Operators of shopping centres, cinemas and amusement halls want to sell fresh cotton candy without paying someone to stand at the stall. They need an automatic cotton candy vending machine. The customer chooses a pattern, pays, watches the candy being spun and takes it away on its stick. The machine must catch the eye across a hall. It must keep itself clean enough to go on selling between visits, and keep hands away from hot or moving parts. One attendant refills it without tools and wheels it to its place.

It stands indoors, in air that carries sugar and damp. It uses paper sticks 6 mm thick and 300 mm long with tapered ends. It takes a front-entry coin acceptor with a 62 x 120 mm plate. Two more payment devices may follow, in openings of 154 x 110 mm and 82 x 104 mm.

This is a middle-priced product from an amusement-machine works with a sheet-metal shop and a small machine shop. Its sales can't pay for large moulds or press tools.

| Need | Target or limit |
|---|---|
| Yearly volume | 300 machines |
| Width over everything | 1,550 mm at most |
| Doorway to pass, end first | 850 mm wide, 2,100 mm high |
| Empty mass | 300 kg at most |
| Mains | 220 V on a 16 A circuit, 2.5 kW at most |
| From cold to ready | 2 minutes at most |
| Finished candy with stick | up to 0.1 kg, with about 30 g of sugar |
| Stock between visits | 200 servings in four colours, drawn evenly |
| Stability | stands on a 10 degree slope with any doors open |
| Powered closing parts in the customer's reach | reverse on contact, at 10 N at most |

## Design

**What the brief loads**

A serving weighs little, so strength is rarely the problem. Heat, sugar dust and an unattended customer are. The cases that count are the arm stretched level with 0.1 kg near the stick's tip, a cold head that must melt sugar within two minutes on 2.5 kW, and a hand in the pickup bay.

**Fitting a stall through a doorway**

The doorway limits depth and height, so the bays go side by side. The spinning chamber is on the right behind a large window. Pickup and sugar are on the left, and the electrics stand in a bay behind the chamber. A pickup bay in front of the chamber would read more naturally. The machine is already 753 mm deep, though, and 250 mm more for the candy would stop it at the 850 mm doorway.

The left door is 469 mm wide and the right one 853 mm. The left shuts on the right one's tongue, so one T-handle lock secures both. The hatch slides up behind the left door, to 1,430 mm when open. The coin acceptor reaches 70 mm behind the door's face, so the payment box has to go below the hatch.

**One plane for every movement**

The stick must hang under the feeder, lie over the spinner, and point left into the pickup bay. All these poses lie in one vertical plane, so three parallel joints and a stick spin are enough. A six-axis robot would pay for freedom that is never used. A gantry would also need four drives, and would put open rails into the floss.

The links are 200 and 95 mm long, and the stick's tip is 384 mm beyond the wrist. With estimated link masses, the level arm asks of the shoulder (0.8 x 0.18 + 0.55 x 0.29 + 0.55 x 0.33 + 0.09 x 0.39 + 0.1 x 0.60) x 9.81 = 5.7 N m. A 57 mm stepper with a 10:1 planetary gearbox is rated at 8 N m. Its 12 mm shaft runs in two extra sealed bearings. At the drive's 10.5 N m peak the key presses on the link with 10,500 / 6.75 / (1.5 x 8) = 130 MPa, about half the yield of 6061-T6.

The elbow needs 1.8 N m and has 3.3. The wrist needs 0.6 and has the same 3.3. Both use a 42 mm stepper at 14:1, whose own bearings carry the next link. Floss of 30 g and 100 mm radius has ½ x 0.03 x 0.1² = 0.00015 kg m². Reaching 400 rpm in 0.2 s takes 0.03 N m of the spin motor's 0.08. A candy of 0.1 kg would take 0.1, so it must run up over 0.4 s, which takes 0.05.

The links are 8 mm plate, milled and anodised. Pods and caps are small and repeat, 600 and 900 a year, so they can be moulded in ABS. The pods get about one degree of draft.

**Melting sugar in a turning head**

A heater inside the head would take about 8 A of mains through slip rings, beside sugar and wash water. A fixed induction coil under the head avoids that, and the slip rings carry only a temperature probe. Cup and lid are of magnetic 430 steel, turned and milled. They weigh about 1.6 kg. The induction driver is set to 1,700 W, so heating takes 1.6 x 460 x 160 / 1,700 = 69 s before losses.

The head turns at 3,000 rpm, belted 1:1 to a 150 W motor. Its inertia of about 0.0025 kg m² takes 0.0025 x 314 / 0.45 = 1.7 s to run up. Two tilted tabs blow the floss upward to the stick.

Sugar dropped from above would fall through the floss and past the arm. It is blown up a standing 8 mm tube inside the hollow spindle instead. A PTFE standpipe turns round the tube and keeps melt out of the bearings. Six 7 mm vents in the lid let the air out.

The coil sits 6.2 mm under a 185 °C head. Its trough has laminate walls, a mica cover and a grooved aluminium floor, through which a small blower drives air. The winding should settle near 115 °C, an estimate still to be tested. A guard trips at 147 °C. The duct bends round the shroud and needs no mould when printed in nylon.

**One stick at a time**

Three grooved discs under a hopper carry single sticks round to a clamp. The clamp draws the stick out, turns it upright and lowers it through the ceiling. The hopper's section is 200 x 40 plus 119 x 73, or 16,700 mm². At 36 mm² a loose stick, that holds about 450. If all 3.2 kg of them bore on the discs, friction would take 31 x 0.3 x 0.025 = 0.23 N m of the roller's 0.3.

Traverse and lift have 80 N each, for moving parts that weigh less than 20 N. The clamp motor turns about 0.025 N m of unbalance with 0.08.

Each grip is stronger than the last, so the stick always goes onward. The clamp holds it with 1.5 N and the socket with 5 N. At the hand-over the inner door squeezes a silicone buffer by 4 mm at 3 N/mm. That is 12 N on the stick, which holds about 12 N at a mean friction of 0.5 on two faces.

**Keeping the hand out**

Two sliding doors make a lock between customer and chamber. The hatch's relay is fed through a contact that closes only when the inner door is shut. With that alone, only software would keep the inner door shut behind an open hatch. The relay that opens the inner door is therefore fed through the hatch rod's second "shut" contact. Each panel is PETG, and the hatch panel weighs about 1 kg. The push rods give 60 N, so guide friction is well covered. The hatch has a safety edge that switches at 5 N. With that edge in the way, the open hatch leaves 360 x 334 mm.

**Sugar, water and cleaning**

Four canisters hold 2.3 litres each, about 1.95 kg. A rotor under each carries about 0.3 g a pocket, two pockets a turn, so 30 g takes some 50 s at 60 rpm. The motor's 0.5 N m gives about 50 N at the rotor's rim to cut through crystals. Canister, block and rotor slide off together after one thumb screw. At 1,200 canisters a year, rotation moulding needs only a cheap mould. Rotors and blocks are machined acetal.

After each serving a valve sends water up the feed tube into the hot head. The bowl is spun stainless steel, lifts off its collar and drains to a bucket.

**Sheet that locates itself**

A tube frame with panels would need both frame and skins. Folded 1.5 mm steel does both jobs. Inner panels have 30 mm tongues that stand in slots, so the welder needs little fixturing. This sheet gets its tapped threads from welded pads, bars and posts or from clinch nuts, because 1.5 mm holds too few turns. Louvred doors are punched on the turret.

**Leads, assembly and service**

Leads leave the shoulder box in a free loop and are tied behind each pod. Nothing on the spinning socket is wired, since an infrared sensor on the wrist reads it. Motors, push rods, supplies, display and pumps are bought.

The carcass is welded, coated and put on casters. The spinner is built on the bench and lowered through the deck's 256 mm hole on to four studs. Then come sugar and water, inner door, arm, feeder, control plate and doors. The electrics are reached through the rear door.

**Check against the brief**

- Width: met, 1,395 mm over the side light.
- Doorway: met, 753 mm deep and 1,903 mm high with awning and sign. Room for the arm's brakes makes it 793 mm deep.
- Mass: met by estimate, 250 kg.
- Mains: not shown yet, to be measured. The load is highest while a candy is spun, when the heater's bursts meet the 12 V loads, holding currents, spinner and sugar blower. With the heater at 2,000 W that would be 2,000 + 203 + 120 + 150 + 60 = 2,533 W before losses. The induction driver is therefore set to 1,700 W, which leaves 2,233 W. If the supplies are 85% efficient, the machine draws 1,700 + 533 / 0.85 = 2,327 W. The losses of induction driver and spinner motor come on top; if they pass 173 W, the heater must be set lower.
- Ready from cold: to be tested, 69 s plus losses expected with the limited heater.
- Candy of 0.1 kg: met by calculation, at every arm joint and in the pickup notch. In a notch 22 mm long, 0.98 N x 155 mm = 0.15 N m would tip the stick, against the buffer's 12 N x 10 mm = 0.12 N m. The notch is therefore 42 mm long: 12 N x 30 mm = 0.36 N m outweighs 0.98 N x 135 mm = 0.13 N m, and half of it still does if the door stops 2 mm high.
- Stock: sugar met, 7.8 kg / 30 g = 260 servings, and sticks met, about 450. Water is to be tested; the 17 litre waste bucket allows 85 ml a serving.
- Slope of 10 degrees: to be worked out, then tested with the doors open. The front casters stand well forward for it. The centre of mass must lie at least tan 10° = 0.18 of its height behind their wheels, or the machine needs outriggers or ballast.
- Contact force: to be tested. The edge switches at 5 N, but the rod must reverse within 6 mm, or 75 ms at 80 mm/s.
- Payment: met for the openings. The coin plate fits, and two blanks on four bridges each break out to 154 x 110 and 82 x 104 mm. Behind the smaller one there are only 43 mm to the door's skin, so a deeper device needs a hole cut there.
- Cleaning between visits: to be tested over 200 servings, which must also settle the wash times.
- One attendant: refilling needs only keys and the thumb screws. Pushing 250 kg on the casters is to be tried.
- Volume: met without large moulds. Cost: not costed.

There are weak spots. The arm has no brakes and sinks when the mains fail or the stop button is pressed. That can catch an attendant's hand, so the need to keep hands away from moving parts is missed here. The shoulder and elbow motors need spring-applied brakes; the elbow's adds to the shoulder's load. They are about 40 mm long, with only 22 mm free behind the shoulder motor, so the cabinet must be 40 mm deeper behind the arm. The layout of the rear bay, a longer pod for the elbow and the brakes' supply have still to be worked out. An open door also leaves the head in reach at up to 185 °C. It needs a lock that waits until the head has cooled, which isn't in the model yet. The 24 V branches add up to 15.8 A on a 14.6 A supply, so washing and full spinner load mustn't coincide. The control software has to keep them apart, or the supply must be larger. The coin slot is only about 460 mm above the floor, so adults must stoop. That stays open until the buyer has been asked; a higher slot needs another path for the hatch.

The brakes, the deeper cabinet and the lock that waits for the head to cool aren't in the model that follows. All three must be made before release, with the shoulder recalculated, the mains load measured and the notch tried with 0.1 kg.

design.py (build123d, millimetres) builds the pieces and their assembly, and ends with product, the parts list, where each made piece names the folder of its shop programs. Part 1 of 6:

FILE: design.py
"""Automatic cotton candy vending machine with a four-axis arm."""

import math
from functools import cache, wraps

from build123d import *


# ---- Cabinet. Its panels share one origin: on the floor, under the middle of the door faces.
T, BEND = 1.5, 1.5  # usual sheet and inside bend radius
HALF, BACK, FOOT, TOP, CORNER = 665, 670, 90, 1610, 55
FACE = 86  # front of the carcass, behind the doors
FLOOR = FOOT + 3
INSIDE, ROOF = HALF - T, TOP - T
SEAM, DOOR_GAP, DOOR_DEPTH = -192, 8, 80
DIVIDER = SEAM - 1  # its left face
CHAMBER_LEFT, CHAMBER_BACK, LINER, CEILING = DIVIDER + T, 520, 588, 1190
DECK_LOW, DECK_HIGH, RAMP_FOOT, RAMP_HEAD = 470, 562, 190, 221
DECK_LINE = [(CHAMBER_LEFT, DECK_LOW), (RAMP_FOOT, DECK_LOW), (RAMP_HEAD, DECK_HIGH), (LINER, DECK_HIGH)]
VENT_Y, VENT_HALF = (125, 465), 27  # air inlet in the deck's ramp
WORK_Y = 330  # the plane in which the stick moves
BOWL_X, DECK_HOLE = 382, 256
DECK_SCREWS = [(LINER - 10, WORK_Y + 177 * k) for k in (-1, 0, 1)]  # into pads on the liner
PICKUP_FLOOR, PICKUP_ROOF = 660, 1230
HANDOVER_Z, HANDOVER_TOP, HANDOVER_HALF = 826, 1170, 180  # opening in the divider
SIDE_WINDOW = (125, 495, 590, 1150)
PARTITION, PARTITION_FRONT, LINER_FOOT = 169, 130, 300
RAIL_TOP, RAIL_OFFSET, RAIL_WIDTH = 395, 62, 40  # spinner rails
CASTERS = [(x, y) for x in (-590, 590) for y in (122, 606)]
CASTER_PLATE, CASTER_HOLES = (94, 66), (74, 45)
BEAM_Y = (310, 500)  # stiffeners under the floor
PAD_T = 6  # tapped pads and bars that are welded to the skins
TUBE_W, TUBE_H = 30, 15  # door post, strikes and stiffeners
INLET_AT, EARTH_AT = (470, 122), (390, 600)
TENON = 30  # tongues on the inner panels, which locate them for welding

# ---- Service doors: opening (from, to, bottom, top), pivots and cam locks
GAP, EYE, EYE_BORE, EYE_LENGTH, EYE_PLAY, PIVOT_INSET, LOCK_INSET = 2, 12, 6.2, 19, 1, 9, 32
DECK_SPLIT, DECK_LOCK_Z = 170, 286
DECK_OPENING = [(-160, 120), (580, 120), (580, 514), (231, 514), (212, 443), (-160, 443)]
SIDE_OPENING, SIDE_LOCK_Z = (215, 650, 130, 380), 255
REAR_OPENING, REAR_LOCK_Z = (-150, 610, 150, 1540), 850
LOUVRE = (80, 12, 6)  # length, width, height
SIDE_LOUVRES = [(y, 204 + 28 * k) for y in (360, 530) for k in range(4)]
REAR_LOUVRES = [(x, z + 28 * k) for x in (20, 160, 300) for z in (230, 1370) for k in range(4)]
REAR_FAN_AT, REAR_RIBS, REAR_STILES = (480, 1450), (520, 1180), (-95, 585)
DOOR_EARTHS = {"left door": (-500, 250), "right door": (600, 1180), "rear door": (550, REAR_RIBS[1])}
FAN, FAN_HOLES, FAN_DEPTH = 120, 105, 25  # 120 mm fan
LOCK_HOLE, LOCK_FLATS, CAM_REACH, CAM_PLAY = 19.2, 16.2, 29, 0.6
CAM_DEPTH = T + TUBE_H + CAM_PLAY

# ---- Front doors
HINGE_X, HINGE_Y, HINGE_Z, HINGE_PLATE, HINGE_COLLAR = 654, 72, (260, 1440), 8, 1.6
DOG_Z, DOG_REACH = 1490, 21
LEFT_EDGE, RIGHT_EDGE, TONGUE = SEAM - DOOR_GAP / 2, SEAM + DOOR_GAP / 2, 22
RIGHT_MID, LEFT_MID = 239, -434
WINDOW_Z, WINDOW_W, WINDOW_H, WINDOW_R = 694, 684, 916, 45  # over its neon frame
NEON, PANE = 11, 5
SCREEN_Z, SCREEN_W, SCREEN_H, SCREEN_HOLES, SCREEN_GASKET = 1389, 459, 259, (530, 200), 1
SPEAKER_AT, SPEAKER_PITCH, SPEAKER_SCREWS = (559, 1394), 13.7, (66, 66)
SPEAKER_ROWS = (2, 3, 4, 5, 6, 5, 6, 5, 4, 3, 2)
NAME_Z, NAME_W, NAME_H = 158, 612, 100
CANDY_TOP, CANDY_TIP = 1104, 249
CANDY_LOBES = [(227, 930), (271, 868), (285, 763), (321, 652), (181, 466), (152, 425), (105, 409)]  # notch, crest, notch ...
CANDY_STICK = [(64, 409), (44, 286)]
CANDY_BANDS = (8, 25, 35)  # inner edges of the outer neon, the grey band and the inner neon
PICKUP_Z, PICKUP, PICKUP_R = 866, 360, 25
THROAT_DEPTH, THROAT_NOTCH = 76, (-134, 40)
AWNING_TOP, AWNING_KNEE, AWNING_OUT, AWNING_HEM, HOOD_HEM = 1211, 1113, 72, 1063, 1088
AWNING_NARROW, AWNING_WIDE, SCALLOPS, AWNING_T = 315, 380, 9, 3
PAY_AT, PAY_W, PAY_H, PAY_DEPTH, PAY_R = (-440, 429), 364, 254, 45, 25
PAY_POSTS = (300, 190)
COIN_AT, COIN_PLATE, COIN_SCREWS, COIN_BODY = (-322, 427), (62, 120), (50, 104), (40, 94)
CASH_AT, CASH_BOX, CASH_SCREWS = (-330, 300), (160, 72, 50), [(-50, 62), (50, 62)]
T_LOCK_AT, T_LOCK_PLATE, T_LOCK_SCREWS = (-252, 620), (35, 85), (22, 70)
CHANGE_KNOCK_OUT, READER_KNOCK_OUT, BRIDGE = (154, 110, (-315, 217)), (82, 104, (-406, COIN_AT[1])), 3  # width, height and middle
LEFT_BAY_OPENING = (-615, -233)  # in the front frame

# ---- Door stays: a cord from an eye on the leaf to an eye on the cabinet ends each door's swing
SWING, ROPE_D, ROPE_LOOP, KNOT, STAY_Z = 95, 4, 20, 10, 1580
BEHIND = T + EYE / 2  # an eye's middle, from the far face of its sheet
STAY_EYES = {
    "left deck door": ((100, FACE + BEHIND, 406), (60, FACE + BEHIND, 436)),
    "right deck door": ((260, FACE + BEHIND, 480), (300, FACE + BEHIND, 507)),
    "side hatch": ((BEHIND - HALF, 560, 346), (BEHIND - HALF, 520, 373)),
    "rear door": ((210, BACK - BEHIND, 1505), (250, BACK - BEHIND, 1533)),
    "left door": ((LEFT_EDGE - BEHIND - GAP, BEHIND, STAY_Z), (RIGHT_EDGE - TONGUE - 10, FACE - EYE / 2, STAY_Z)),
    "right door": ((RIGHT_EDGE + BEHIND + GAP, BEHIND, STAY_Z), (RIGHT_EDGE + BEHIND + GAP, FACE - EYE / 2, STAY_Z)),
}

# ---- Sliding doors, from the wall's face under the middle of the panel
SLIDE_W, SLIDE_H, SLIDE_T, SLIDE_TRAVEL, HATCH_Z = 392, 400, 5, 360, 670
GUIDE_LENGTH, GUIDE_W, KEEPER, KEEPER_LAP, KEEPER_Z = 738, 20, 280, 10, (170, 580)
ROD_AT, ROD_LENGTH, ROD_FOOT_SCREWS = (-198, 28.5), 460, [(0, 0), (34, 0)]
LIFTER_SCREWS = [(-168, 12), (-148, 12)]
SAFETY_EDGE = (PICKUP, 10)
JAW_SCREWS, NOTCH_SCREWS = [(-12, 19), (12, 19)], [(-13, -16), (13, -16)]
NOTCH, NOTCH_W, NOTCH_R, NOTCH_DEPTH = (40, 42, 26), 11, 4, 7  # long enough that a heavy candy can't tip its stick
NOTCH_SINK = (6.5, 22)  # for its screws' heads: diameter, and their seat from the wall
BUFFER, BUFFER_H, BUFFER_Y, BUFFER_SQUEEZE, NOTCH_RELIEF = 8, 16, 12, 4, 4

# ---- Roof sign and side light
SIGN_X, SIGN_W, SIGN_H, SIGN_R, SIGN_FRAME = 81, 800, 290, 55, 27
SIGN_Y, SIGN_DEPTH, SIGN_PAD = 5, 190, 3
SIGN_Z = TOP + SIGN_PAD + SIGN_H / 2
SIGN_FEET, SIGN_BOLT_Y, SIGN_POST_X = (-305, 305), (110, 165), (-200, 200)
POST_D = 10
FLOWER_AT, FLOWER_DEPTH, FLOWER_LENS = (355, 960), 65, 292
FLOWER_TIP, FLOWER_DIP = (302, 83), (167, 28)  # corners of the six-pointed star, and their radii
FLOWER_POSTS = 178  # their distance from the middle
STEM_DEPTH, STEM_TOP, STEM_FOOT = 35, (60, 775), (29, 433)
BAND_W, BAND_DEPTH, BAND_END, BAND_POSTS = 300, 20, -540, (1300, 1500)

# ---- Arm. Links lie along their own x, with the joint's axis along z, toward the front.
SHOULDER = (-154, 685)
UPPER_ARM, FOREARM = 200, 95
UPPER_ANGLE, FORE_ANGLE = -60, -6
LINK_T, LINK_GAP = 8, 2
WRIST_W, WRIST_DROP, BLOCK_TOP, WRIST_TOP, BLOCK_FRONT, BLOCK_BACK = 50, 17, 25, 66, 22, 21
WRIST_CHEEK = 4  # the block's sides, which rise beside the motor's sleeve
WRIST_Y, FORE_Y, UPPER_Y = (WORK_Y + BLOCK_BACK + LINK_T + k * (LINK_T + LINK_GAP) for k in range(3))  # rear faces
PLATE_SIZE, PLATE_T = 68, 14
BOX_FRONT, BOX_RIGHT, BOX_TOP, BOX_T = UPPER_Y + LINK_GAP + PLATE_T, -104, 722, 2
BOX_FOOT_Y, BOX_BACK_Z, BOX_LUG, GLAND_AT = (415, 495), (520, 690), 13, (450, 693)
NEMA23, NEMA17, NEMA11, GEAR_PCD = 47.14, 31, 23, 28  # hole patterns of the steppers and of the 36 mm gearbox
SHOULDER_GEAR, SHOULDER_MOTOR, SHOULDER_RATIO = 45, 56, 10
JOINT_GEAR, JOINT_MOTOR, JOINT_RATIO = 36, 34, 14
HOME_AT, SHOULDER_HOME, SENSOR_LENGTH, SENSOR_PITCH = (-20, 8), (14, -35), 20, 0.5  # home sensors
FLAG_T, SENSOR_GAP, STOP_GAP = 1, 0.8, 0.5  # they switch 1.5 from a steel flag; a slide's has the smaller gap at its stop
HOME_STUD, HOME_STUD_AT, JOINT_FLAG = 6, (37, -5.5), (24.5, 10, 100)
POD_NECK = (-25, 0)
SPIN_FOOT, SPIN_FACE, SLEEVE_TOP, SLEEVE_D = 15, 60, 68, 41  # heights above the wrist axis
SOCKET_HEAD, SOCKET_MOUTH, STICK_SEAT, PLUNGER_Z, PEEP_Z, SOCKET_SCREW_Z = 103, 122, 84, 111, 92, 75
WRIST_SCREWS, MOTOR_SET_X, WRIST_LEAD_Z, EYE_SCREWS = [(2, -18.5), (2, 18.5)], 9, 48, 9
STICK_D, STICK_LENGTH, STICK_BORE, SOCKET_FLARE = 6, 300, 6.3, 16
BALL_STROKE, BALL_PRESS = 0.7, 0.2  # of the plungers; they are set by their threads
SHOULDER_D, JOINT_D, KEYWAY, JOINT_KEYWAY, GEAR_SEAT, LEAD_IN = 12, 8, (4, 7.8), (3, 5.4), 22.1, 0.4  # shafts and their seats
PLATE_BORE, PLATE_SEAT, WRIST_LEAD_D, BLOCK_HOLLOW, MOTOR_POCKET = 17, 10, 7, (24, 26), (28.2, 4)

# ---- Spinner
SPINNER_Z, BASE_T = RAIL_TOP + 3, 3
SPINNER_STUDS = [(x, y) for x in (-55, 45) for y in (-RAIL_OFFSET, RAIL_OFFSET)]
BELT_CENTRES, PULLEY_TEETH, BELT_PITCH, BELT_Z = 96, 36, 3, 22
PULLEY_D = round(PULLEY_TEETH * BELT_PITCH / math.pi - 0.76, 1)  # HTD 3M, over the teeth
CARRIER_D, CARRIER_T, PILLAR, PILLAR_PITCH = 100, 16, 56, (60, 60)
PILLAR_D, PILLAR_THREAD, SPINDLE_SEAT, SPINDLE_BORE, HUB_SCREW = 14, 16, 17, 10, 16
PILLAR_SPIGOT, PILLAR_SINK = (10, 3), (9.5, 5.5)  # diameter and depth
UPPER_PLATE_Z, FLOAT = CARRIER_T + PILLAR, 1  # the upper bearing slides in its seat, under a wave washer
UPPER_SEAT = UPPER_PLATE_Z - FLOAT
COIL_Z, COIL_CUP, COIL_CUP_D, COIL_HOLE = UPPER_PLATE_Z + CARRIER_T, 18, 104, 24
COIL_TROUGH, COIL_SCREW_PITCH = (30, 80), (84, 32)
SINK_PILOT, SINK_SEAT = (29.8, 2), (COIL_TROUGH[0] + 0.2, 1)  # diameter and depth
AIR_GROOVES, AIR_GROOVE_W, AIR_DEPTH = [36 + 9 * k for k in range(6)], 3, 4.5  # in the coil's heat sink
AIR_PORT_APEX, AIR_PORT_ANGLE, AIR_PORT_R = 9, 25, 6.5
COOLER, COOLER_DEPTH, COOLER_HOLES, COOLER_WALL = 60, 25, [(-25, 25), (25, -25)], 2  # 60 mm radial blower
COOLER_AT, COOLER_Y, COOLER_SOCKET, COOLER_PLAY, COOLER_LEAD_X = (-11, 44), -56, 2, 0.3, -95
SADDLE_T, SADDLE_POST, SADDLE_SEAT_Y, PLENUM_HALF, PLENUM_WALL = 9, 9, -80, 19.3, 2  # its duct
RING_Z, RING_D, RING_H, RING_RIB = 45, 36, 9, 3
BRUSH_SCREWS, SHROUD_ANGLES, SHROUD_T = [(-9, -36), (9, -36)], (90, 180, 270), 0.8  # at the last angle the cooling duct shares its holes
HUB_TOP, HUB_D, HUB_PCD, HUB_LOCK_Z, HUB_LOCK_R = 116, 56, 40, 113, 14.5
HEAD_D, CUP_FOOT, CUP_FLOOR, CUP_TOP, CUP_BORE, LID_T = 100, 112, 124, 146, 78, 6
LID_BOLTS, LID_PCD, LID_GROOVES, GROOVE_W, GROOVE_DEPTH, GROOVE_LENGTH = 20, 89, 40, 1.5, 0.3, 13
GROOVE_START = 180 / LID_GROOVES  # between the screws
VENTS, VENT_D, VENT_PCD, BELL_D, BELL_TOP, LID_PIN = 6, 7, 32, 17, -3, 3
SEAL_SEAT, STANDPIPE, LEAD_ROOM, LEAD_GROOVE = 11, 7, (32, 2), (2.5, 6.2)  # the groove's width, and its floor from the axis
SEAL_RELIEF, SEAL_COLLAR = 8.5, CUP_FLOOR + 3  # the seal's bore is wider up to the top of its collar
TAB_Z, TAB_TILT, TABS = 132, -30, 2  # the leading edge is the low one, so the tabs blow upward
LANCE_AT, NOZZLE_Z, PROBE_AT, PROBE_DEPTH, SPINNER_EARTH = (-75, 0), 141, (12, 0), 4, (-60, 28)
MOTOR_PCD, GUARD_SCREWS, HOLDER_SCREWS = 40, [(100, -35), (100, 35)], [(0, -13), (0, 13)]
BOWL_RIM, BOWL_MOUTH, BOWL_HOLE, BOWL_DEPTH, BOWL_T, COLLAR_H, COLLAR_D = 280, 224, 164, 86, 0.8, 15, 300
BOWL_PIN, BOWL_PIN_PCD, BOWL_PIN_ANGLES = 4, 264, (90, 200, 340)  # unevenly spaced, so the bowl goes in one way only
AIR_RING_D, AIR_RING_H, DRAIN_AT = 166, 45, (0, -93)

# ---- Stick feeder
PLATE = 3
TRAVERSE, LIFT, LEAD = 150, 300, 8
DROP_X, CLAMP_LOW = 40, 1237  # the clamp's pivot at the ends of its travels
TRAVERSE_AT, LIFT_AT = 75, 138
CARRIAGE, CARRIAGE_HOLES, CARRIAGE_H, RAIL_STOP = 35, (15, 20), 13, 2.5  # MGN12C
FEED_BED = CEILING + T + PLATE
FEED_FLANGE, FEED_RAIL_Y, FEED_SCREW, FEED_HOME = -93, 385, (425, 1240), (457, 1240)
FEED_BOLTS = [(x, y) for x in (-60, 160) for y in (410, 462)]
MAST_Y, MAST_LEFT, MAST_RIGHT, MAST_TOP, MAST_CARRIAGE = 356, -115, -25, 1565, -70  # x from the clamp's pivot
LIFT_RAIL_X, LIFT_SCREW, LIFT_HOME = -45, (-85, 317), (-70, 345)
SLIDE_Y, NUT_SHELF, CLAMP_LENGTH, CLAMP_HOME, NUT_PCD = MAST_Y - CARRIAGE_H, -18, 48, (0, -24), 16
CLAMP_D, CLAMP_SEAT, CLAMP_FLARE = 16, 20, 13
SLIDE_TOP, LIFT_FLAG_TOP, LIFT_FLAG_SCREW = 18, 20, (LIFT_HOME[0], 10)
ROLLER_Y, ROLLER_STOP, STICK_DROP = WORK_Y + 2, 174.5, 24  # so far turned, the groove holds its stick in the clamp's plane, so far under the axis
ROLLER_Z, DISC_D, DISC_W, DISC_X, DISC_GROOVE = 1397, 50, 24, (285, 365, 445), STICK_D + 0.6
HOPPER_X, HOPPER_Y, HOPPER_TOP, HOPPER_KNEE, HOPPER_END_T = (212, 516), (ROLLER_Y - 100, ROLLER_Y + 100), 1530, 1490, 3  # 450 sticks, filled over its front
HOPPER_SCREW_Z, HOPPER_LUG, HOPPER_EYE, HOPPER_LIP = (1390, 1515), 14, (ROLLER_Y, ROLLER_Z + 42), (19, 20)
GROOVE_EYE = (ROLLER_Y - 22, ROLLER_Z)  # it sees the end of the stick go by in the groove, and the roller counts its steps from there
FLUE_HALF, FLUE_H, FLUE_LIP, FLUE_SCREW_X, FLUE_LEAD_X = 66.5, 80, 15, (400, 560), 540  # exhaust duct
EXHAUST_AT, LAMP_AT, LAMP_SCREWS, HUMIDITY_AT = (430, 175), (150, 230), 96, (100, 1160)

# ---- Knife, along its own x from its upper right corner
KNIFE_AT, KNIFE_ANGLE, KNIFE_LENGTH, KNIFE_W, KNIFE_T = (379, 1110), 16, 210, 36, 2
KNIFE_SCREWS, KNIFE_ROLLER = [(-10, -17), (-38, -19), (-58, -19)], (-80, -60)
KNIFE_BEVEL, KNIFE_LAND, KNIFE_HEEL = 20, 0.4, -94
KNIFE_BOLTS = [(362, WORK_Y + 19), (362, WORK_Y + 37)]

# ---- Sugar and water
SHELF_Z, SHELF_Y, COMB_Z, SUGAR_X, SUGAR_Y, SUGAR_PITCH = 402, (250, 430), 570, -428, 320, 92
DOSERS = [SUGAR_X + SUGAR_PITCH * (k - 1.5) for k in range(4)]
DOSER, DOSER_AXIS, DOSER_BORE, DOSER_SEAT, DOSER_PCD = (58, 58, 50), 19, 20, 12, 31
DOSER_WALL, DOSER_CHUTE, THUMB_AT, NECK_PEG_Z = 4, 12, (18, 32), 6
NECK, NECK_R, CANISTER, CANISTER_WALL, FILLER, FILLER_D, OUTLET_D = 32, 8, (80, 230, 195), 3, (0, 0), 40, 16
TROUGH_HALF, TROUGH_DROP, TROUGH_W, TROUGH_SCREW = 168, 140, 38, 177
BLOWER_AT, PRESSURE_AT, BUCKET_AT, WASTE_AT = (SUGAR_X, SUGAR_Y - 70), (-300, 590), (0, 280), (364, 252)
BLOWER_PIPE, BLOWER_TEE = 97, 125  # heights of its outlet and of the sugar inlet
PUMPS_AT, AIR_PUMP_AT, VALVE_AT = [(250, 440), (340, 440)], (440, 440), (530, 440)
WASTE, VALVE_PORTS, VALVE_TOP = (350, 280, 180), (-20, -8, 4), 44

# ---- Control plate, from its middle: u to the left of the machine, v up
PANEL_AT, PANEL_W, PANEL_H, PANEL_T, PANEL_STAND = (230, 900), 640, 1000, 3, 24
PANEL_FEET = [(u, v) for u in (-280, 0, 280) for v in (-PANEL_H / 2 - 14, PANEL_H / 2 + 14)]
DUCT_U, DUCT_LENGTH, DUCT_SCREW_V = (-110, 130), 940, (-440, 0, 440)
DRIVER_U, DRIVER_V = -220, [-370 + 52 * k for k in range(7)]
# units with an ear at each end: length, width, height, and their places
UNITS = {
    "Shoulder driver": (129, 48, 97, [(DRIVER_U, -440)]),
    "Stepper driver": (98, 34, 76, [(DRIVER_U, v) for v in DRIVER_V]),
    "Coil guard": (70, 60, 22, [(DRIVER_U, 270)]),
    "Induction driver": (170, 130, 70, [(10, -400)]),
    "Spinner driver": (96, 60, 34, [(10, -240)]),
    "Computer": (146, 102, 24, [(10, 130)]),
    "Router": (90, 64, 24, [(10, 270)]),
    "Motor supply": (115, 215, 30, [(235, -150)]),
    "Light supply": (115, 215, 30, [(235, 85)]),
    "Logic supply": (51, 78, 28, [(235, 260)]),
    "Stop button": (68, 68, 50, [(235, 400)]),
}
EAR, EAR_T = 7, 2
MAIN_BOARD, MAIN_BOARD_AT, RELAY_BOARD, RELAY_BOARD_AT = (160, 130), (10, -60), (150, 150), (DRIVER_U, 100)
BOARD_T, BOARD_INSET, BOARD_PROP, STANDOFF = 1.6, 5, 19, 12
DIN_AT, DIN_LENGTH = (235, -400), 160  # top-hat rail 35 x 7.5
DIN_UNITS = {"Breaker": (-45, 36, 50, 24), "Contactor": (-7, 36, 50, 16), "Terminals": (39, 52, 36, 10)}  # place on the rail, width, shoulder, nose
# the boards' plugs, from the middle of each board
AXES = ["shoulder", "elbow", "wrist", "stick spin", "roller", "traverse", "lift", "clamp"]
MAIN_PLUGS = {
    **{name: (-70, 12 * k - 48) for k, name in enumerate(AXES + ["spinner"])},
    **{name: (70, 12 * k - 48) for k, name in enumerate([f"sensor {k}" for k in range(1, 9)] + ["stick"])},
    **{name: (15 * k - 45, 55) for k, name in enumerate(["computer", "heater", "humidity", "guard", "pressure", "level", "coin"])},
    **{name: (40, 14 * k - 24) for k, name in enumerate(["sensor 9", "hatch ends", "edge", "inner ends", "ready"])},
    "run": (-50, -55), "relays": (-30, -55), "supply": (30, -55),
}
LOADS = ["hatch", "inner door", "sugar 1", "sugar 2", "sugar 3", "sugar 4", "blower", "mist pump", "knife pump", "air pump"]
RELAY_PLUGS = {**{name: (68, 13 * k - 58.5) for k, name in enumerate(LOADS)}, "link": (-45, -67), "hatch interlock": (-30, -67), "interlock": (-15, -67), "supply": (22, -68)}
SWITCH_WINDOW, MAGNET = 16, (8, 1)
SWITCH_FRONT, SWITCH_LEFT, SWITCH_REAR, GUARD_EYE_AT = (-206, 1130), (-216, 1190), (REAR_OPENING[0] - 8, 700), (LEFT_MID, PICKUP_Z + PICKUP / 2 + 12)

# ---- Cable holes with their bushings
BUSH_HOLE = 38
BACK_HOLES = {"arm": (-150, 560), "spinner": (330, 345), "pumps": (210, 200), "feeder": (90, 1470), "roof": (580, 1470)}
DIVIDER_HOLES = {"sugar": (595, 450), "pickup": (595, 1290), "hose": (470, 405)}
PARTITION_HOLES = {"hose": (470, 405), "water": (470, 300)}
LEAD_HOLE = 12
CEILING_HOLES = {"lamp": (LAMP_AT[0], LAMP_AT[1] + 66), "humidity": (200, 500), "wetting": (188, WORK_Y + 12), "water": (625, 508)}
ROOF_HOLE, WALL_HOLE, NEON_HOLE = (SIGN_X, 140), (FLOWER_AT[0] + 100, FLOWER_AT[1]), (FLOWER_AT[0] + 161, FLOWER_AT[1] + 143)
PICKUP_FLOOR_HOLE, PICKUP_ROOF_HOLES = (DIVIDER - 20, WORK_Y + 140), {"sensors": (-300, 104), "flower": (-645, 500)}
PAY_LEAD, WINDOW_LEAD = (PAY_AT[0] - 100, PAY_AT[1] - PAY_H / 2 + 7), (RIGHT_MID, WINDOW_Z - WINDOW_H / 2 + 5)
PAY_HOLE = (PAY_LEAD[0], PAY_LEAD[1] + 20)

# ---- Materials and finishes
STEEL, PLATE_STEEL, STAINLESS, ALUMINIUM, ACETAL = "steel DC01", "mild steel S235", "stainless steel 304", "aluminium 6061-T6", "acetal (POM)"
PINK, WHITE, BLUE, ZINC = "#f573ae paint", "#e6e4ea paint", "#2b3fd0 anodised aluminium", "zinc steel"
BLACK, GREY, GLOW, MILK = "black plastic", "#9a9ca3 plastic", "#fff0ff plastic", "#f2f2ee plastic"

XY, XZ, YZ = Plane.XY, Plane.XZ, Plane.YZ
RIGHT, LEFT, REAR, FRONT, UP, DOWN = (1, 0, 0), (-1, 0, 0), (0, 1, 0), (0, -1, 0), (0, 0, 1), (0, 0, -1)
PITCH = {2.5: 0.45, 3: 0.5, 4: 0.7, 5: 0.8, 6: 1, 8: 1.25}
CLEAR = {2.5: 2.9, 3: 3.4, 4: 4.5, 5: 5.5, 6: 6.6, 8: 9}


# ======== Sketches ========
def rect(u0, u1, v0, v1, r=0):
    with BuildSketch() as s:
        with Locations(((u0 + u1) / 2, (v0 + v1) / 2)):
            RectangleRounded(abs(u1 - u0), abs(v1 - v0), r) if r else Rectangle(abs(u1 - u0), abs(v1 - v0))
    return s.sketch


def oblong(w, h, r=0, at=(0, 0)):
    return rect(at[0] - w / 2, at[0] + w / 2, at[1] - h / 2, at[1] + h / 2, r)


def discs(d, spots=((0, 0),)):
    with BuildSketch() as s:
        with Locations(*spots):
            Circle(d / 2)
    return s.sketch


def slots(length, width, spots, angle=0):
    with BuildSketch() as s:
        with Locations(*spots):
            SlotOverall(length, width, rotation=angle)
    return s.sketch


def hexagon(across):
    with BuildSketch() as s:
        RegularPolygon(across / 2, 6, major_radius=False)
    return s.sketch


def poly(points):
    """A polygon; a third number rounds that corner."""
    corners = [tuple(p[:2]) for p in points]
    area = sum(a[0] * b[1] - a[1] * b[0] for a, b in zip(corners, corners[1:] + corners[:1]))
    with BuildSketch() as s:
        Polygon(*(corners if area > 0 else corners[::-1]), align=None)
        for u, v, r in (p for p in points if len(p) > 2 and p[2]):
            fillet(s.vertices().sort_by_distance((u, v, 0))[0], r)
    return s.sketch


def sector(radius, start, end):
    with BuildSketch() as s:
        with BuildLine():
            arc = CenterArc((0, 0), radius, start, end - start)
            Polyline(arc @ 1, (0, 0), arc @ 0)
        make_face()
    return s.sketch


def grown(sketch, by):
    with BuildSketch() as s:
        add(sketch)
        offset(amount=by)
    return s.sketch


def strip(points, t=T, r=BEND):
    """The section of folded sheet: one face runs through the points, the metal lies to their left. A third number is that bend's inside radius."""
    line = [Vector(*p[:2]) for p in points]
    ways = [(b - a).normalized() for a, b in zip(line, line[1:])]
    near, far = [], []
    for k, p in enumerate(line):
        a, b = ways[max(k - 1, 0)], ways[min(k, len(ways) - 1)]
        across = p + Vector(-a.Y - b.Y, a.X + b.X) * (t / (1 + a.dot(b)))
        inner = points[k][2] if len(points[k]) > 2 else r
        radii = (0, 0) if a is b else (inner + t, inner) if a.cross(b).Z > 0 else (inner, inner + t)
        near.append((p.X, p.Y, radii[0]))
        far.append((across.X, across.Y, radii[1]))
    return poly(near + far[::-1])


def hoop(outline, t=T):
    """The section of a strip rolled round inside an outline, with its butt seam in the lowest straight."""
    straight = outline.edges().filter_by(GeomType.LINE).sort_by(Axis.Y)[0]
    way = straight % 0.5
    seam = Pos(straight @ 0.5) * Rot(0, 0, math.degrees(math.atan2(way.Y, way.X))) * oblong(0.2, 4 * t)
    return outline - grown(outline, -t) - seam


def grid(pitch, at=(0, 0)):
    return [(at[0] + a * pitch[0] / 2, at[1] + b * pitch[1] / 2) for a in (-1, 1) for b in (-1, 1)]


def polar(radius, angle, at=(0, 0)):
    return at[0] + radius * math.cos(math.radians(angle)), at[1] + radius * math.sin(math.radians(angle))


def circle_of(count, pcd, start=0, at=(0, 0)):
    return [polar(pcd / 2, start + 360 * k / count, at) for k in range(count)]


def moved(spots, by):
    return [(u + by[0], v + by[1]) for u, v in spots]


# ======== Features, for use inside BuildPart. a and b are coordinates along the plane's third axis. ========
PIECES, THREADS = {}, []


def level(plane, w):
    return plane.offset(-w if plane is XZ else w)


def pad(plane, sketch, a, b, mode=Mode.ADD):
    start = level(plane, a)
    extrude(start * sketch, amount=abs(b - a), dir=(level(plane, b).origin - start.origin).normalized(), mode=mode)


def cut(plane, sketch, a, b):
    pad(plane, sketch, a, b, Mode.SUBTRACT)


def drill(plane, d, spots, a, b):
    cut(plane, discs(d, spots), a, b)


def thread(plane, d, spots, a, b, male=False, pitch=None):
    for spot in spots:
        ends = [[round(c, 3) for c in level(plane, w).from_local_coords(spot)] for w in (a, b)]
        THREADS.append({"male": male, "d": d, "pitch": pitch or PITCH[d], "from": ends[0], "to": ends[1]})


def tap(plane, d, spots, a, b, blind=False, pitch=None):
    """Tapped holes from a to b; a blind one is drilled three pitches deeper."""
    drill(plane, d, spots, a, b)
    thread(plane, d, spots, a, b, pitch=pitch)
    if blind:
        drill(plane, round(d - PITCH[d], 2), spots, b, b + math.copysign(3 * PITCH[d], b - a))


def countersink(plane, d, spots, a, b):
    """Holes for ISO 10642 screws with their heads at a."""
    drill(plane, CLEAR[d], spots, a, b)
    for place in on(plane, spots, a, 1 if a > b else -1):
        revolve(place * (XZ * poly([(0, 0), (1.12 * d, 0), (0, -1.12 * d)])), Axis(place), mode=Mode.SUBTRACT)


def turned(profile, mode=Mode.ADD):
    """Revolves a profile of (diameter, z) about z."""
    revolve(XZ * poly([(p[0] / 2, *p[1:]) for p in profile]), Axis.Z, mode=mode)


def flange(start, end, out, up, length, t=T, r=BEND, angle=90, lip=0):
    """Folds a flange toward up, on the sheet's edge from start to end (points of its face away from up). A lip turns outward again at its end."""
    out, along = Vector(out), Vector(end) - Vector(start)
    corner = (r + t) * math.tan(math.radians(angle / 2))
    tip = polar(length, angle, (corner, 0))
    section = strip([(-t, 0), (corner, 0), tip] + ([(tip[0] + lip, tip[1])] if lip else []), t, r)
    extrude(Plane(start, x_dir=out, z_dir=out.cross(Vector(up))) * section, amount=along.length, dir=along.normalized())


def on(plane, spots, w, side):
    """Places on a plane at w, their z axes toward the side (1 or -1) on which that coordinate grows or falls."""
    here = level(plane, w)
    way = (level(plane, w + side).origin - here.origin).normalized()
    return [Location(Plane(here.from_local_coords(spot), x_dir=plane.x_dir, z_dir=way)) for spot in spots]


def within(frames, places):
    return [frame * place for frame in (frames if isinstance(frames, list) else [frames]) for place in places]


def listed(**entry):
    """Builds a piece once, names it after its function, and enters it in the list of pieces with its threads."""
    def wrap(make):
        @cache
        @wraps(make)
        def build():
            THREADS.clear()
            part, key = make(), make.__name__.removeprefix("make_")
            part.label = key.replace("_", " ").capitalize()
            PIECES[part.label] = {**({} if "bought" in entry else {"folder": key}), **entry, **({"threads": THREADS[:]} if THREADS else {})}
            return part
        return build
    return wrap


def made(material, finish, **more):
    return listed(material=material, finish=finish, **more)


def bought(what, finish, grams, material="steel", **more):
    return listed(bought=what, finish=finish, grams=grams, material=material, **more)


# ======== Standard parts ========
HEADS = {  # diameter and height, by thread
    "ISO4762": {2.5: (4.5, 2.5), 3: (5.5, 3), 4: (7, 4), 5: (8.5, 5), 6: (10, 6)},
    "ISO7380": {2.5: (4.7, 1.5), 3: (5.7, 1.65), 4: (7.6, 2.2), 6: (10.5, 3.3)},
    "ISO7045": {3: (5.6, 2.4), 4: (8, 3.1)},
    "ISO4017": {4: (7, 2.8), 6: (10, 4), 8: (13, 5.3)},
    "ISO4032": {3: (5.5, 2.4), 4: (7, 3.2), 6: (10, 5.2)},
    "ISO4035": {5: (8, 2.7)},
    "ISO7040": {5: (8, 6.2), 6: (10, 7)},
    "CLINCH": {3: (6.3, 1.5), 4: (7.9, 2), 6: (11, 4)},
}
SHANK = {3: 4.2, 4: 5.4, 6: 8.7}  # holes for self-clinching nuts and standoffs
BEARINGS = {"6801": (12, 21, 5), "6003": (17, 35, 10)}
SEAT_6801, SLEEVE_SEAT, SEAT_6003, K5 = 20.985, 21.01, 35.01, 0.005  # housing bores, N7, H7 and H7; what a shaft seat k5 is over size


@cache
def standard(name, size):
    """A screw, nut, stud or standoff to its standard, named for its use."""
    norm, numbers = size.split(" M")
    d, length = ([float(n) for n in numbers.split("x")] + [0])[:2]
    head, high = HEADS.get(norm, {}).get(d, (0, 0))
    with BuildPart() as p:
        if norm in ("ISO4032", "ISO4035"):
            pad(XY, hexagon(head) - discs(d), 0, high)
        elif norm == "ISO7040":
            pad(XY, hexagon(head) - discs(d), 0, 0.75 * high)
            pad(XY, discs(0.9 * head) - discs(d), 0, high)
        elif norm == "CLINCH":
            turned([(d, -0.9), (SHANK[d], -0.9), (SHANK[d], 0), (head, 0), (head, high), (d, high)])
        elif norm in ("STANDOFF", "STUD"):
            pad(XY, discs(d) if norm == "STUD" else discs(SHANK[d]) - discs(d), 0, length)
        else:
            turned([(0, -length), (0.77 * d, -length), (d, 0.12 * d - length), (d, 0), (0, 0)])
        if norm == "ISO4017":
            pad(XY, hexagon(head), 0, high)
        elif norm == "ISO10642":
            turned([(0, 0), (2.24 * d, 0), (0, -1.12 * d)])
        elif norm in ("ISO4762", "ISO7380", "ISO7045"):
            turned([(0, 0), (head, 0), (head, high, high * {"ISO4762": 0.1, "ISO7380": 0.8, "ISO7045": 0.55}[norm]), (0, high)])
        if norm == "ISO7045":
            cut(XY, oblong(d, 0.2 * d) + oblong(0.2 * d, d), high, high / 3)
        elif norm in ("ISO4762", "ISO7380", "ISO10642", "ISO4026"):
            cut(XY, hexagon(d * {"ISO4762": 0.8, "ISO4026": 0.5}.get(norm, 0.64)), high, high - 0.4 * d)
    part = p.part
    part.label, PIECES[name] = name, {"bought": size}  # those in the chamber and at the sugar are stainless, A2; the list names sizes only
    return part


@cache
def bearing(name, size):
    """The inner or the outer ring of a sealed ball bearing, as its name says."""
    bore, outside, width = BEARINGS[size]
    race = bore + 0.32 * (outside - bore)
    with BuildPart() as p:
        pad(XY, discs(race) - discs(bore) if "inner" in name else discs(outside) - discs(race + 0.5), 0, width)
    part = p.part
    part.label, PIECES[name] = name, {"bought": f"BEARING {size}"}
    return part


@cache
def dowel(name, d, length):
    with BuildPart() as p:
        turned([(0, 0), (d - 0.6, 0), (d, 0.5), (d, length - 0.5), (d - 0.6, length), (0, length)])
    part = p.part
    part.label, PIECES[name] = name, {"bought": f"ISO2338 {d:g}x{length:g}"}
    return part


@cache
def insert(name, d, length):
    with BuildPart() as p:
        pad(XY, discs(d + 1) - discs(d), 0, -length)
    part = p.part
    part.label, PIECES[name] = name, {"bought": f"INSERT M{d:g}x{length:g}"}
    return part


@cache
def dome_bolt(name):
    """Its head gives no hold to a tool, and its nut lies inside the locked door."""
    with BuildPart() as p:
        turned([(0, -12), (3, -12), (4, -11.5), (4, 0), (9, 0), (9, 0.5), (5, 2, 4), (0, 2)])
    part = p.part
    part.label = name
    PIECES[name] = {"bought": "mushroom head security bolt M4 x 12, no drive, serrated under the head", "material": "stainless steel", "finish": "stainless steel", "grams": 2,
                    "threads": [{"male": True, "d": 4, "pitch": PITCH[4], "from": [0, 0, -1], "to": [0, 0, -12]}]}
    return part


@cache
def weld_stud(name, d, length, foot=0):
    """foot: the height of a flange on which a cable lug lies."""
    with BuildPart() as p:
        turned([(0, 0), (d, 0), (d, length - 0.5), (d - 1, length), (0, length)])
        if foot:
            pad(XY, discs(2.5 * d), 0, foot)
    part = p.part
    part.label = name
    PIECES[name] = {"bought": f"weld stud {'with earthing flange' if foot else 'ISO 13918 PT'} M{d}x{length}", "material": PLATE_STEEL, "finish": ZINC, "grams": round(part.volume * 0.00785, 1),
                    "threads": [{"male": True, "d": d, "pitch": PITCH[d], "from": [0, 0, foot], "to": [0, 0, length]}]}
    return part


# ======== Carcass: one weldment, powder coated ========
def shell_section():
    return poly([(-INSIDE, FLOOR), (INSIDE, FLOOR), (INSIDE, ROOF, CORNER - T), (-INSIDE, ROOF, CORNER - T)])


def ears(length, at=(0, 0), upright=False):
    """The two screws of a unit with an ear at each end."""
    return [(at[0], at[1] + s * (length / 2 + EAR)) if upright else (at[0] + s * (length / 2 + EAR), at[1]) for s in (-1, 1)]


PUMP, AIR_PUMP, BLOWER, SENSOR_BOX, VALVE = 46, 60, 110, 30, 30  # their widths between the ears
FLOOR_SCREWS = [s for at in PUMPS_AT for s in ears(PUMP, at)] + ears(AIR_PUMP, AIR_PUMP_AT) + ears(BLOWER, BLOWER_AT) + ears(SENSOR_BOX, PRESSURE_AT) + ears(VALVE, VALVE_AT)
FRONT_SENSOR_STUDS = ears(SENSOR_BOX, SWITCH_FRONT, True) + ears(SENSOR_BOX, GUARD_EYE_AT)
REAR_SWITCH_STUDS, LEFT_SWITCH_STUDS, HUMIDITY_STUDS = ears(SENSOR_BOX, SWITCH_REAR, True), ears(SENSOR_BOX, SWITCH_LEFT, True), ears(SENSOR_BOX, HUMIDITY_AT)
INLET_SCREWS, NOTCH_NUTS = ears(48, INLET_AT), moved(NOTCH_SCREWS, (WORK_Y, HANDOVER_Z))
SIGN_BOLTS = [(SIGN_X + x, y) for x in SIGN_FEET for y in SIGN_BOLT_Y]
SIDE_PANE_SCREWS = [(y, z) for y in (SIDE_WINDOW[0] - 8, SIDE_WINDOW[1] + 8) for z in (SIDE_WINDOW[2] + 10, sum(SIDE_WINDOW[2:]) / 2, SIDE_WINDOW[3] - 10)]
FLOWER_SCREWS = [polar(FLOWER_POSTS, a, FLOWER_AT) for a in (30, 150, 210, 330)]
BAND_SCREWS = [(FLOWER_AT[0], z) for z in BAND_POSTS]
HOPPER_SCREWS = [(x, z) for x in (HOPPER_X[0] - HOPPER_LUG, HOPPER_X[1] + HOPPER_LUG) for z in HOPPER_SCREW_Z]
BOX_FOOT_SCREWS, BOX_BACK_SCREWS = [(BOX_RIGHT + BOX_LUG, y) for y in BOX_FOOT_Y], [(BOX_RIGHT + BOX_LUG, z) for z in BOX_BACK_Z]
LAMP_BOLTS = [(LAMP_AT[0] + s * LAMP_SCREWS / 2, LAMP_AT[1]) for s in (-1, 1)]
EXHAUST_SCREWS, FILTER_SCREWS = grid((FAN_HOLES, FAN_HOLES), EXHAUST_AT), ears(FAN + 10, EXHAUST_AT)
FLUE_FOOT, FLUE_SCREWS = CEILING + T, [(x, EXHAUST_AT[1] + s * (FLUE_HALF + 8.5)) for x in FLUE_SCREW_X for s in (-1, 1)]
BOWL_PINS = [polar(BOWL_PIN_PCD / 2, angle) for angle in BOWL_PIN_ANGLES]
TROUGH_SCREWS = [(SUGAR_X + s * TROUGH_SCREW, SUGAR_Y) for s in (-1, 1)]
RAMP_WAY = Vector(RAMP_HEAD - RAMP_FOOT, 0, DECK_HIGH - DECK_LOW).normalized()
RAMP = Plane(((RAMP_FOOT + RAMP_HEAD) / 2, 0, (DECK_LOW + DECK_HIGH) / 2), x_dir=RAMP_WAY, z_dir=RAMP_WAY.cross(Vector(REAR)))

# The sheets with slots: plane, faces and play. For each panel that stands in them: its tongues' middles, and whether they run along v.
SLOTTED = {
    "floor": (XY, FLOOR, FOOT, 0.35, {"divider": ([(DIVIDER + T / 2, y) for y in (150, 420, 600)], True), "chamber back": ([(x, CHAMBER_BACK + T / 2) for x in (-50, 240, 520)], False)}),
    "front frame": (XZ, FACE + T, FACE, 0.1, {"divider": ([(DIVIDER + T / 2, z) for z in (400, 850, 1400)], True)}),
    "back frame": (XZ, BACK - T, BACK, 0.1, {"divider": ([(DIVIDER + T / 2, z) for z in (400, 850, 1400)], True)}),
    "divider": (YZ, DIVIDER, CHAMBER_LEFT, 0.1, {"pickup floor": ([(y, PICKUP_FLOOR + T / 2) for y in (250, 620)], False), "pickup roof": ([(620, PICKUP_ROOF + T / 2)], False)}),
    "chamber back": (XZ, CHAMBER_BACK, CHAMBER_BACK + T, 0.1, {
        "ceiling": ([(x, CEILING + T / 2) for x in (0, 450)], False), "deck": ([(0, DECK_LOW - T / 2), (450, DECK_HIGH - T / 2)], False),
        "liner": ([(LINER + T / 2, z) for z in (450, 1000)], True), "bucket partition": ([(PARTITION + T / 2, z) for z in (150, 400)], True)}),
}


def tenons(sheet):
    """A panel's tongues, which are plug-welded and ground flush, and its slots for those of others."""
    for host, (plane, a, b, play, panels) in SLOTTED.items():
        for panel, (spots, along_v) in panels.items():
            w, h = (T, TENON) if along_v else (TENON, T)
            for at in spots:
                if sheet == panel:
                    pad(plane, oblong(w, h, 0, at), a, b)
                if sheet == host:
                    cut(plane, oblong(w + 2 * play, h + 2 * play, 0, at), a, b)


@made(PLATE_STEEL, PINK)
def make_floor():
    with BuildPart() as p:
        pad(XY, rect(-INSIDE, INSIDE, FACE, BACK), FOOT, FLOOR)
        drill(XY, CLEAR[8], [s for at in CASTERS for s in grid(CASTER_HOLES, at)], FLOOR, FOOT)
        tap(XY, 3, FLOOR_SCREWS, FLOOR, FOOT)
        tap(XY, 6, [EARTH_AT], FLOOR, FOOT)
        tenons("floor")
    return p.part


@made(STEEL, PINK)
def make_floor_beam():
    with BuildPart() as p:
        pad(YZ, strip([(25, -25), (25, 0), (-25, 0), (-25, -25)]), 20 - HALF, HALF - 20)
    return p.part


@made(PLATE_STEEL, PINK)
def make_caster_pad():
    with BuildPart() as p:
        pad(XY, oblong(*CASTER_PLATE, 5), 0, 8)
        tap(XY, 8, grid(CASTER_HOLES), 8, 0)
    return p.part


@made(STEEL, PINK)
def make_left_wall():
    with BuildPart() as p:
        pad(XZ, strip([(SEAM, TOP), (-HALF, TOP, CORNER - T), (-HALF, FOOT)]), FACE, BACK)
        cut(YZ, rect(*SIDE_OPENING, 2), -HALF, -INSIDE)
        drill(YZ, CLEAR[4], FLOWER_SCREWS + BAND_SCREWS, -HALF, -INSIDE)
        cut(YZ, discs(LEAD_HOLE, [WALL_HOLE]) + discs(5, [NEON_HOLE]), -HALF, -INSIDE)
        drill(XY, SHANK[6], SIGN_BOLTS[:2], TOP, ROOF)
    return p.part

@made(STEEL, PINK)
def make_right_wall():
    with BuildPart() as p:
        pad(XZ, strip([(HALF, FOOT), (HALF, TOP, CORNER - T), (SEAM, TOP)]), FACE, BACK)
        cut(YZ, rect(*SIDE_WINDOW, 25), HALF, INSIDE)
        cut(YZ, slots(110, 6, [(EXHAUST_AT[1], FLUE_FOOT + z) for z in range(10, FLUE_H, 10)]), HALF, INSIDE)  # exhaust air
        drill(XY, SHANK[6], SIGN_BOLTS[2:], TOP, ROOF)
        drill(XY, LEAD_HOLE, [ROOF_HOLE], TOP, ROOF)
    return p.part


@made(STEEL, PINK)
def make_front_frame():
    with BuildPart() as p:
        pad(XZ, shell_section(), FACE, FACE + T)
        for opening in (
            rect(*LEFT_BAY_OPENING, 125, PICKUP_FLOOR - 15, 10),
            oblong(PICKUP, PICKUP, PICKUP_R, (LEFT_MID, PICKUP_Z)),
            rect(*LEFT_BAY_OPENING, PICKUP_ROOF + 25, TOP - 50, 10),
            poly([(SEAM + 27, DECK_LOW), *DECK_LINE[1:], (LINER, CEILING), (SEAM + 27, CEILING)]),
            poly(DECK_OPENING),
            rect(SEAM + 27, LINER, CEILING + 25, TOP - 25, 10),
            discs(SWITCH_WINDOW, [SWITCH_FRONT, SWITCH_LEFT]),  # through them the switches feel the magnets on the right door's tongue and on the left door's pad
            *(rect(s * (HINGE_X - DOG_REACH - 3), s * HALF, DOG_Z - HINGE_PLATE / 2 - 3, DOG_Z + HINGE_PLATE / 2 + 1.5) for s in (-1, 1)),  # for the doors' dogs
        ):
            cut(XZ, opening, FACE, FACE + T)
        drill(XZ, 3, FRONT_SENSOR_STUDS + LEFT_SWITCH_STUDS, FACE + T, FACE)
        tenons("front frame")
    return p.part


@made(STEEL, PINK)
def make_back_frame():
    with BuildPart() as p:
        pad(XZ, shell_section() - rect(*REAR_OPENING, 2) - oblong(48, 28, 2, INLET_AT), BACK - T, BACK)
        drill(XZ, SHANK[3], INLET_SCREWS, BACK, BACK - T)
        drill(XZ, 3, REAR_SWITCH_STUDS, BACK - T, BACK)
        tenons("back frame")
    return p.part


@made(STEEL, PINK)
def make_divider():
    with BuildPart() as p:
        pad(YZ, rect(FACE + T, BACK - T, FLOOR, ROOF), DIVIDER, CHAMBER_LEFT)
        cut(YZ, rect(WORK_Y - HANDOVER_HALF, WORK_Y + HANDOVER_HALF, HANDOVER_Z, HANDOVER_TOP, 10) + oblong(12, 16, 3, (WORK_Y, HANDOVER_Z)), DIVIDER, CHAMBER_LEFT)
        cut(YZ, rect(FACE + 14, 400, 130, 330, 15), DIVIDER, CHAMBER_LEFT)  # hand hole to the bucket bay
        drill(YZ, BUSH_HOLE, DIVIDER_HOLES.values(), DIVIDER, CHAMBER_LEFT)
        drill(YZ, SHANK[3], NOTCH_NUTS, DIVIDER, CHAMBER_LEFT)
        tenons("divider")
    return p.part


@made(STEEL, PINK)
def make_chamber_back():
    with BuildPart() as p:
        pad(XZ, poly([(CHAMBER_LEFT, FLOOR), (INSIDE, FLOOR), (INSIDE, ROOF, CORNER - T), (CHAMBER_LEFT, ROOF)]), CHAMBER_BACK, CHAMBER_BACK + T)
        cut(XZ, rect(270, 560, 150, 300, 15), CHAMBER_BACK, CHAMBER_BACK + T)  # hand hole to the pumps
        drill(XZ, BUSH_HOLE, BACK_HOLES.values(), CHAMBER_BACK, CHAMBER_BACK + T)
        drill(XZ, SHANK[3], HOPPER_SCREWS + BOX_BACK_SCREWS, CHAMBER_BACK, CHAMBER_BACK + T)
        drill(XZ, 3, HUMIDITY_STUDS, CHAMBER_BACK, CHAMBER_BACK + T)
        tenons("chamber back")
    return p.part


@made(STEEL, PINK)
def make_bucket_partition():
    with BuildPart() as p:
        pad(YZ, rect(PARTITION_FRONT, CHAMBER_BACK, FLOOR, DECK_LOW - T), PARTITION, PARTITION + T)
        drill(YZ, BUSH_HOLE, PARTITION_HOLES.values(), PARTITION, PARTITION + T)
        tenons("bucket partition")
    return p.part


@made(STEEL, PINK)
def make_liner():
    with BuildPart() as p:
        pad(YZ, rect(FACE + T, CHAMBER_BACK, LINER_FOOT, CEILING) - rect(*SIDE_WINDOW, 25), LINER, LINER + T)
        drill(YZ, SHANK[3], SIDE_PANE_SCREWS, LINER, LINER + T)
        tenons("liner")
    return p.part


@made(STEEL, PINK)
def make_side_reveal():
    with BuildPart() as p:
        pad(YZ, hoop(grown(rect(*SIDE_WINDOW, 25), T)), LINER + T, INSIDE)
    return p.part


@made("acrylic", "clear")
def make_side_pane():
    with BuildPart() as p:
        pad(YZ, grown(rect(*SIDE_WINDOW, 2), 17), LINER - 4, LINER)
        drill(YZ, CLEAR[4], SIDE_PANE_SCREWS, LINER - 4, LINER)
    return p.part


@made(STEEL, PINK)
def make_spinner_rail():
    half = RAIL_WIDTH / 2
    with BuildPart() as p:
        pad(YZ, strip([(half, -20), (half, 0), (-half, 0), (-half, -20)], 2, 2), PARTITION + T, LINER)
    return p.part


@made(STEEL, PINK)
def make_deck():
    with BuildPart() as p:
        pad(XZ, strip(DECK_LINE[::-1]), FACE + T, CHAMBER_BACK)
        drill(XY, DECK_HOLE, [(BOWL_X, WORK_Y)], DECK_HIGH, DECK_HIGH - T)
        cut(RAMP, rect(8 - VENT_HALF, VENT_HALF - 8, VENT_Y[0] + 8, VENT_Y[1] - 8, 4), 0, -T)
        drill(XY, SHANK[3], BOX_FOOT_SCREWS, DECK_LOW, DECK_LOW - T)
        drill(XY, CLEAR[4], DECK_SCREWS, DECK_HIGH, DECK_HIGH - T)
        tenons("deck")
    return p.part


@bought("expanded steel mesh panel with edging, 340 x 54", "#6b3a70 paint", 60)
def make_vent_mesh():
    with BuildPart() as p:
        pad(XY, rect(-VENT_HALF, VENT_HALF, *VENT_Y, 3), 0, T)
        cut(XY, slots(2 * VENT_HALF - 18, 3, [(0, y) for y in range(VENT_Y[0] + 12, VENT_Y[1] - 10, 7)]), 0, T)
    return p.part


COLLAR_LINE = [(DECK_HOLE / 2, COLLAR_H - 1), (BOWL_RIM / 2 - 3, COLLAR_H - 1, 3), (COLLAR_D / 2 - 4, 0, 3), (COLLAR_D / 2 + 4, 0)]


@made(STEEL, PINK)
def make_bowl_collar():
    with BuildPart() as p:
        revolve(XZ * strip(COLLAR_LINE, 1), Axis.Z)
        drill(XY, BOWL_PIN + 1, BOWL_PINS, COLLAR_H, COLLAR_H - 1)
    return p.part


@made(STEEL, PINK)
def make_ceiling():
    with BuildPart() as p:
        pad(XY, rect(CHAMBER_LEFT, INSIDE, FACE + T, CHAMBER_BACK), CEILING, CEILING + T)
        cut(XY, discs(30, [(DROP_X, WORK_Y)]) + discs(FAN - 6, [EXHAUST_AT]) + discs(LEAD_HOLE, CEILING_HOLES.values()), CEILING, CEILING + T)
        drill(XY, CLEAR[4], EXHAUST_SCREWS + TRAVERSE_RAIL_SCREWS, CEILING, CEILING + T)
        drill(XY, SHANK[3], FEED_BOLTS + LAMP_BOLTS + KNIFE_BOLTS + FILTER_SCREWS + FLUE_SCREWS, CEILING, CEILING + T)
        tenons("ceiling")
    return p.part


@made(STEEL, PINK)
def make_pickup_floor():
    with BuildPart() as p:
        pad(XY, rect(-INSIDE, DIVIDER, FACE + T, BACK - T), PICKUP_FLOOR, PICKUP_FLOOR + T)
        cut(XY, oblong(76, 36, 3, (DIVIDER - ROD_AT[1] - 20, WORK_Y + ROD_AT[0])) + discs(LEAD_HOLE, [PICKUP_FLOOR_HOLE]), PICKUP_FLOOR, PICKUP_FLOOR + T)
        tenons("pickup floor")
    return p.part


@made(STEEL, PINK)
def make_pickup_roof():
    with BuildPart() as p:
        pad(XY, rect(-INSIDE, DIVIDER, FACE + T, BACK - T) - rect(DIVIDER - 24, DIVIDER, WORK_Y - 226, WORK_Y + 226), PICKUP_ROOF, PICKUP_ROOF + T)
        drill(XY, LEAD_HOLE, PICKUP_ROOF_HOLES.values(), PICKUP_ROOF, PICKUP_ROOF + T)
        tenons("pickup roof")
    return p.part


@made(STEEL, PINK)
def make_pickup_throat():
    """It lines the opening up to the back of the hatch, and shuts the customer off from the coins inside the door."""
    with BuildPart() as p:
        pad(XZ, hoop(oblong(PICKUP + 2 * T, PICKUP + 2 * T, PICKUP_R + T)), -THROAT_DEPTH, 0)
        cut(XZ, rect(-PICKUP, THROAT_NOTCH[0], -PICKUP, PICKUP), -THROAT_DEPTH, -THROAT_NOTCH[1])  # the hatch's lifter passes here
    return p.part


@made(STEEL, PINK)
def make_sugar_shelf():
    with BuildPart() as p:
        pad(YZ, strip([(SHELF_Y[1], SHELF_Z - 22), (SHELF_Y[1], SHELF_Z), (SHELF_Y[0], SHELF_Z), (SHELF_Y[0], SHELF_Z - 22)], 2, 2), -INSIDE, DIVIDER)
        drill(XY, 18, [(x, SUGAR_Y) for x in DOSERS], SHELF_Z, SHELF_Z - 2)
        drill(XY, SHANK[4], TROUGH_SCREWS, SHELF_Z - 2, SHELF_Z)
    return p.part


@made(PLATE_STEEL, PINK)
def make_doser_wall():
    """It carries the four dosing motors, from whose shafts the canisters slide off with their dosing blocks."""
    feet = [(x, SHELF_Z) for x in DOSERS]
    front = SUGAR_Y + DOSER[1] / 2
    with BuildPart() as p:
        pad(XZ, rect(DOSERS[0] - 30, DOSERS[-1] + 30, SHELF_Z, SHELF_Z + 44), front, front + DOSER_WALL)
        drill(XZ, 12.5, moved(feet, (0, DOSER_AXIS)), front, front + DOSER_WALL)
        drill(XZ, CLEAR[3], [s for at in feet for s in moved(DOSER_BOLTS, at)], front, front + DOSER_WALL)
        tap(XZ, 4, moved(feet, THUMB_AT), front, front + DOSER_WALL)
    return p.part


@made(STEEL, PINK)
def make_canister_comb():
    back = SUGAR_Y + CANISTER[1] / 2
    with BuildPart() as p:
        pad(XY, rect(-INSIDE, DIVIDER, SUGAR_Y, back + 30), COMB_Z, COMB_Z + 2)
        for x in DOSERS:
            cut(XY, oblong(CANISTER[0] + 2, CANISTER[1] + 2, 8, (x, SUGAR_Y)), COMB_Z, COMB_Z + 2)
    return p.part


def box_tube(length):
    with BuildPart() as p:
        pad(XY, oblong(TUBE_W, TUBE_H, 2 * T) - oblong(TUBE_W - 2 * T, TUBE_H - 2 * T, T), -length / 2, length / 2)
    return p.part


@made(PLATE_STEEL, PINK)
def make_door_post():
    return box_tube(DECK_LOW - T - FLOOR)


@made(PLATE_STEEL, PINK)
def make_lock_strike():
    return box_tube(60)


@made(PLATE_STEEL, PINK)
def make_door_rib():
    return box_tube(REAR_STILES[1] - REAR_STILES[0] - TUBE_H)


@made(PLATE_STEEL, PINK)
def make_door_stile():
    """On edge, along the rear door's lock side and hinge side."""
    return box_tube(REAR_OPENING[3] - REAR_OPENING[2] - 50)


@made(PLATE_STEEL, PINK)
def make_weld_pad():
    with BuildPart() as p:
        pad(XY, oblong(20, 24, 3), 0, PAD_T)
        tap(XY, 4, [(0, 0)], PAD_T, 0)
    return p.part


@made(PLATE_STEEL, PINK)
def make_sign_pad():
    with BuildPart() as p:
        pad(XY, rect(-20, 20, SIGN_BOLT_Y[0] - 15, SIGN_BOLT_Y[1] + 15, 4), 0, SIGN_PAD)
        drill(XY, CLEAR[6], [(0, y) for y in SIGN_BOLT_Y], SIGN_PAD, 0)
    return p.part


CASTER = "swivel caster with brake, nylon wheel 65 x 30, 120 kg"
WHEEL_AT = (-15, 32.5 - FOOT)


@bought(CASTER, "#d8d8dc paint", 420)
def make_caster_fork():
    with BuildPart() as p:
        pad(XY, oblong(*CASTER_PLATE, 6) - discs(CLEAR[8], grid(CASTER_HOLES)), -3, 0)
        turned([(0, -3), (52, -3), (52, -15), (0, -15)])
        cheek = poly([(-26, -15), (24, -15), (24, -35), (50, -58, 4), (50, -76, 6), (32, -76, 5), (20, -56), (-4, -68, 6), (-26, -68, 6)])
        pad(XZ, cheek - discs(8, [(41, -68)]), -19, 19)  # with the brake pedal
        cut(XZ, discs(70, [WHEEL_AT]), -16, 16)
        pad(XZ, discs(10, [WHEEL_AT]), -19, 19)
    return p.part


@bought(CASTER, MILK, 110, "PA6")
def make_caster_wheel():
    with BuildPart() as p:
        pad(XZ, discs(65, [WHEEL_AT]), -15, 15)
        fillet(p.edges().filter_by(GeomType.CIRCLE), 3)
        drill(XZ, 10.1, [WHEEL_AT], -15, 15)
    return p.part


@bought("snap-in cable bushing 38 x 32", BLACK, 4, "PA6")
def make_bushing():
    with BuildPart() as p:
        turned([(32, 0), (32, 2), (42, 2), (42, 0), (BUSH_HOLE - 0.1, 0), (BUSH_HOLE - 0.1, -T - 0.3), (BUSH_HOLE + 1.2, -T - 0.3), (36, -8), (34.5, -8), (34.5, 0)])
    return p.part


@bought("rubber grommet 12 x 9 for 1.5 sheet", "black rubber", 0.4, "rubber")
def make_grommet():
    with BuildPart() as p:
        turned([(9, -1.5), (15, -1.5), (15, 0), (LEAD_HOLE, 0), (LEAD_HOLE, T), (15, T), (15, T + 1.5), (9, T + 1.5)])
    return p.part


@bought("serrated lock washer DIN 6798 A 6.4", ZINC, 0.3)
def make_earth_washer():
    with BuildPart() as p:
        pad(XY, discs(11) - discs(6.4), 0, 0.7)
    return p.part
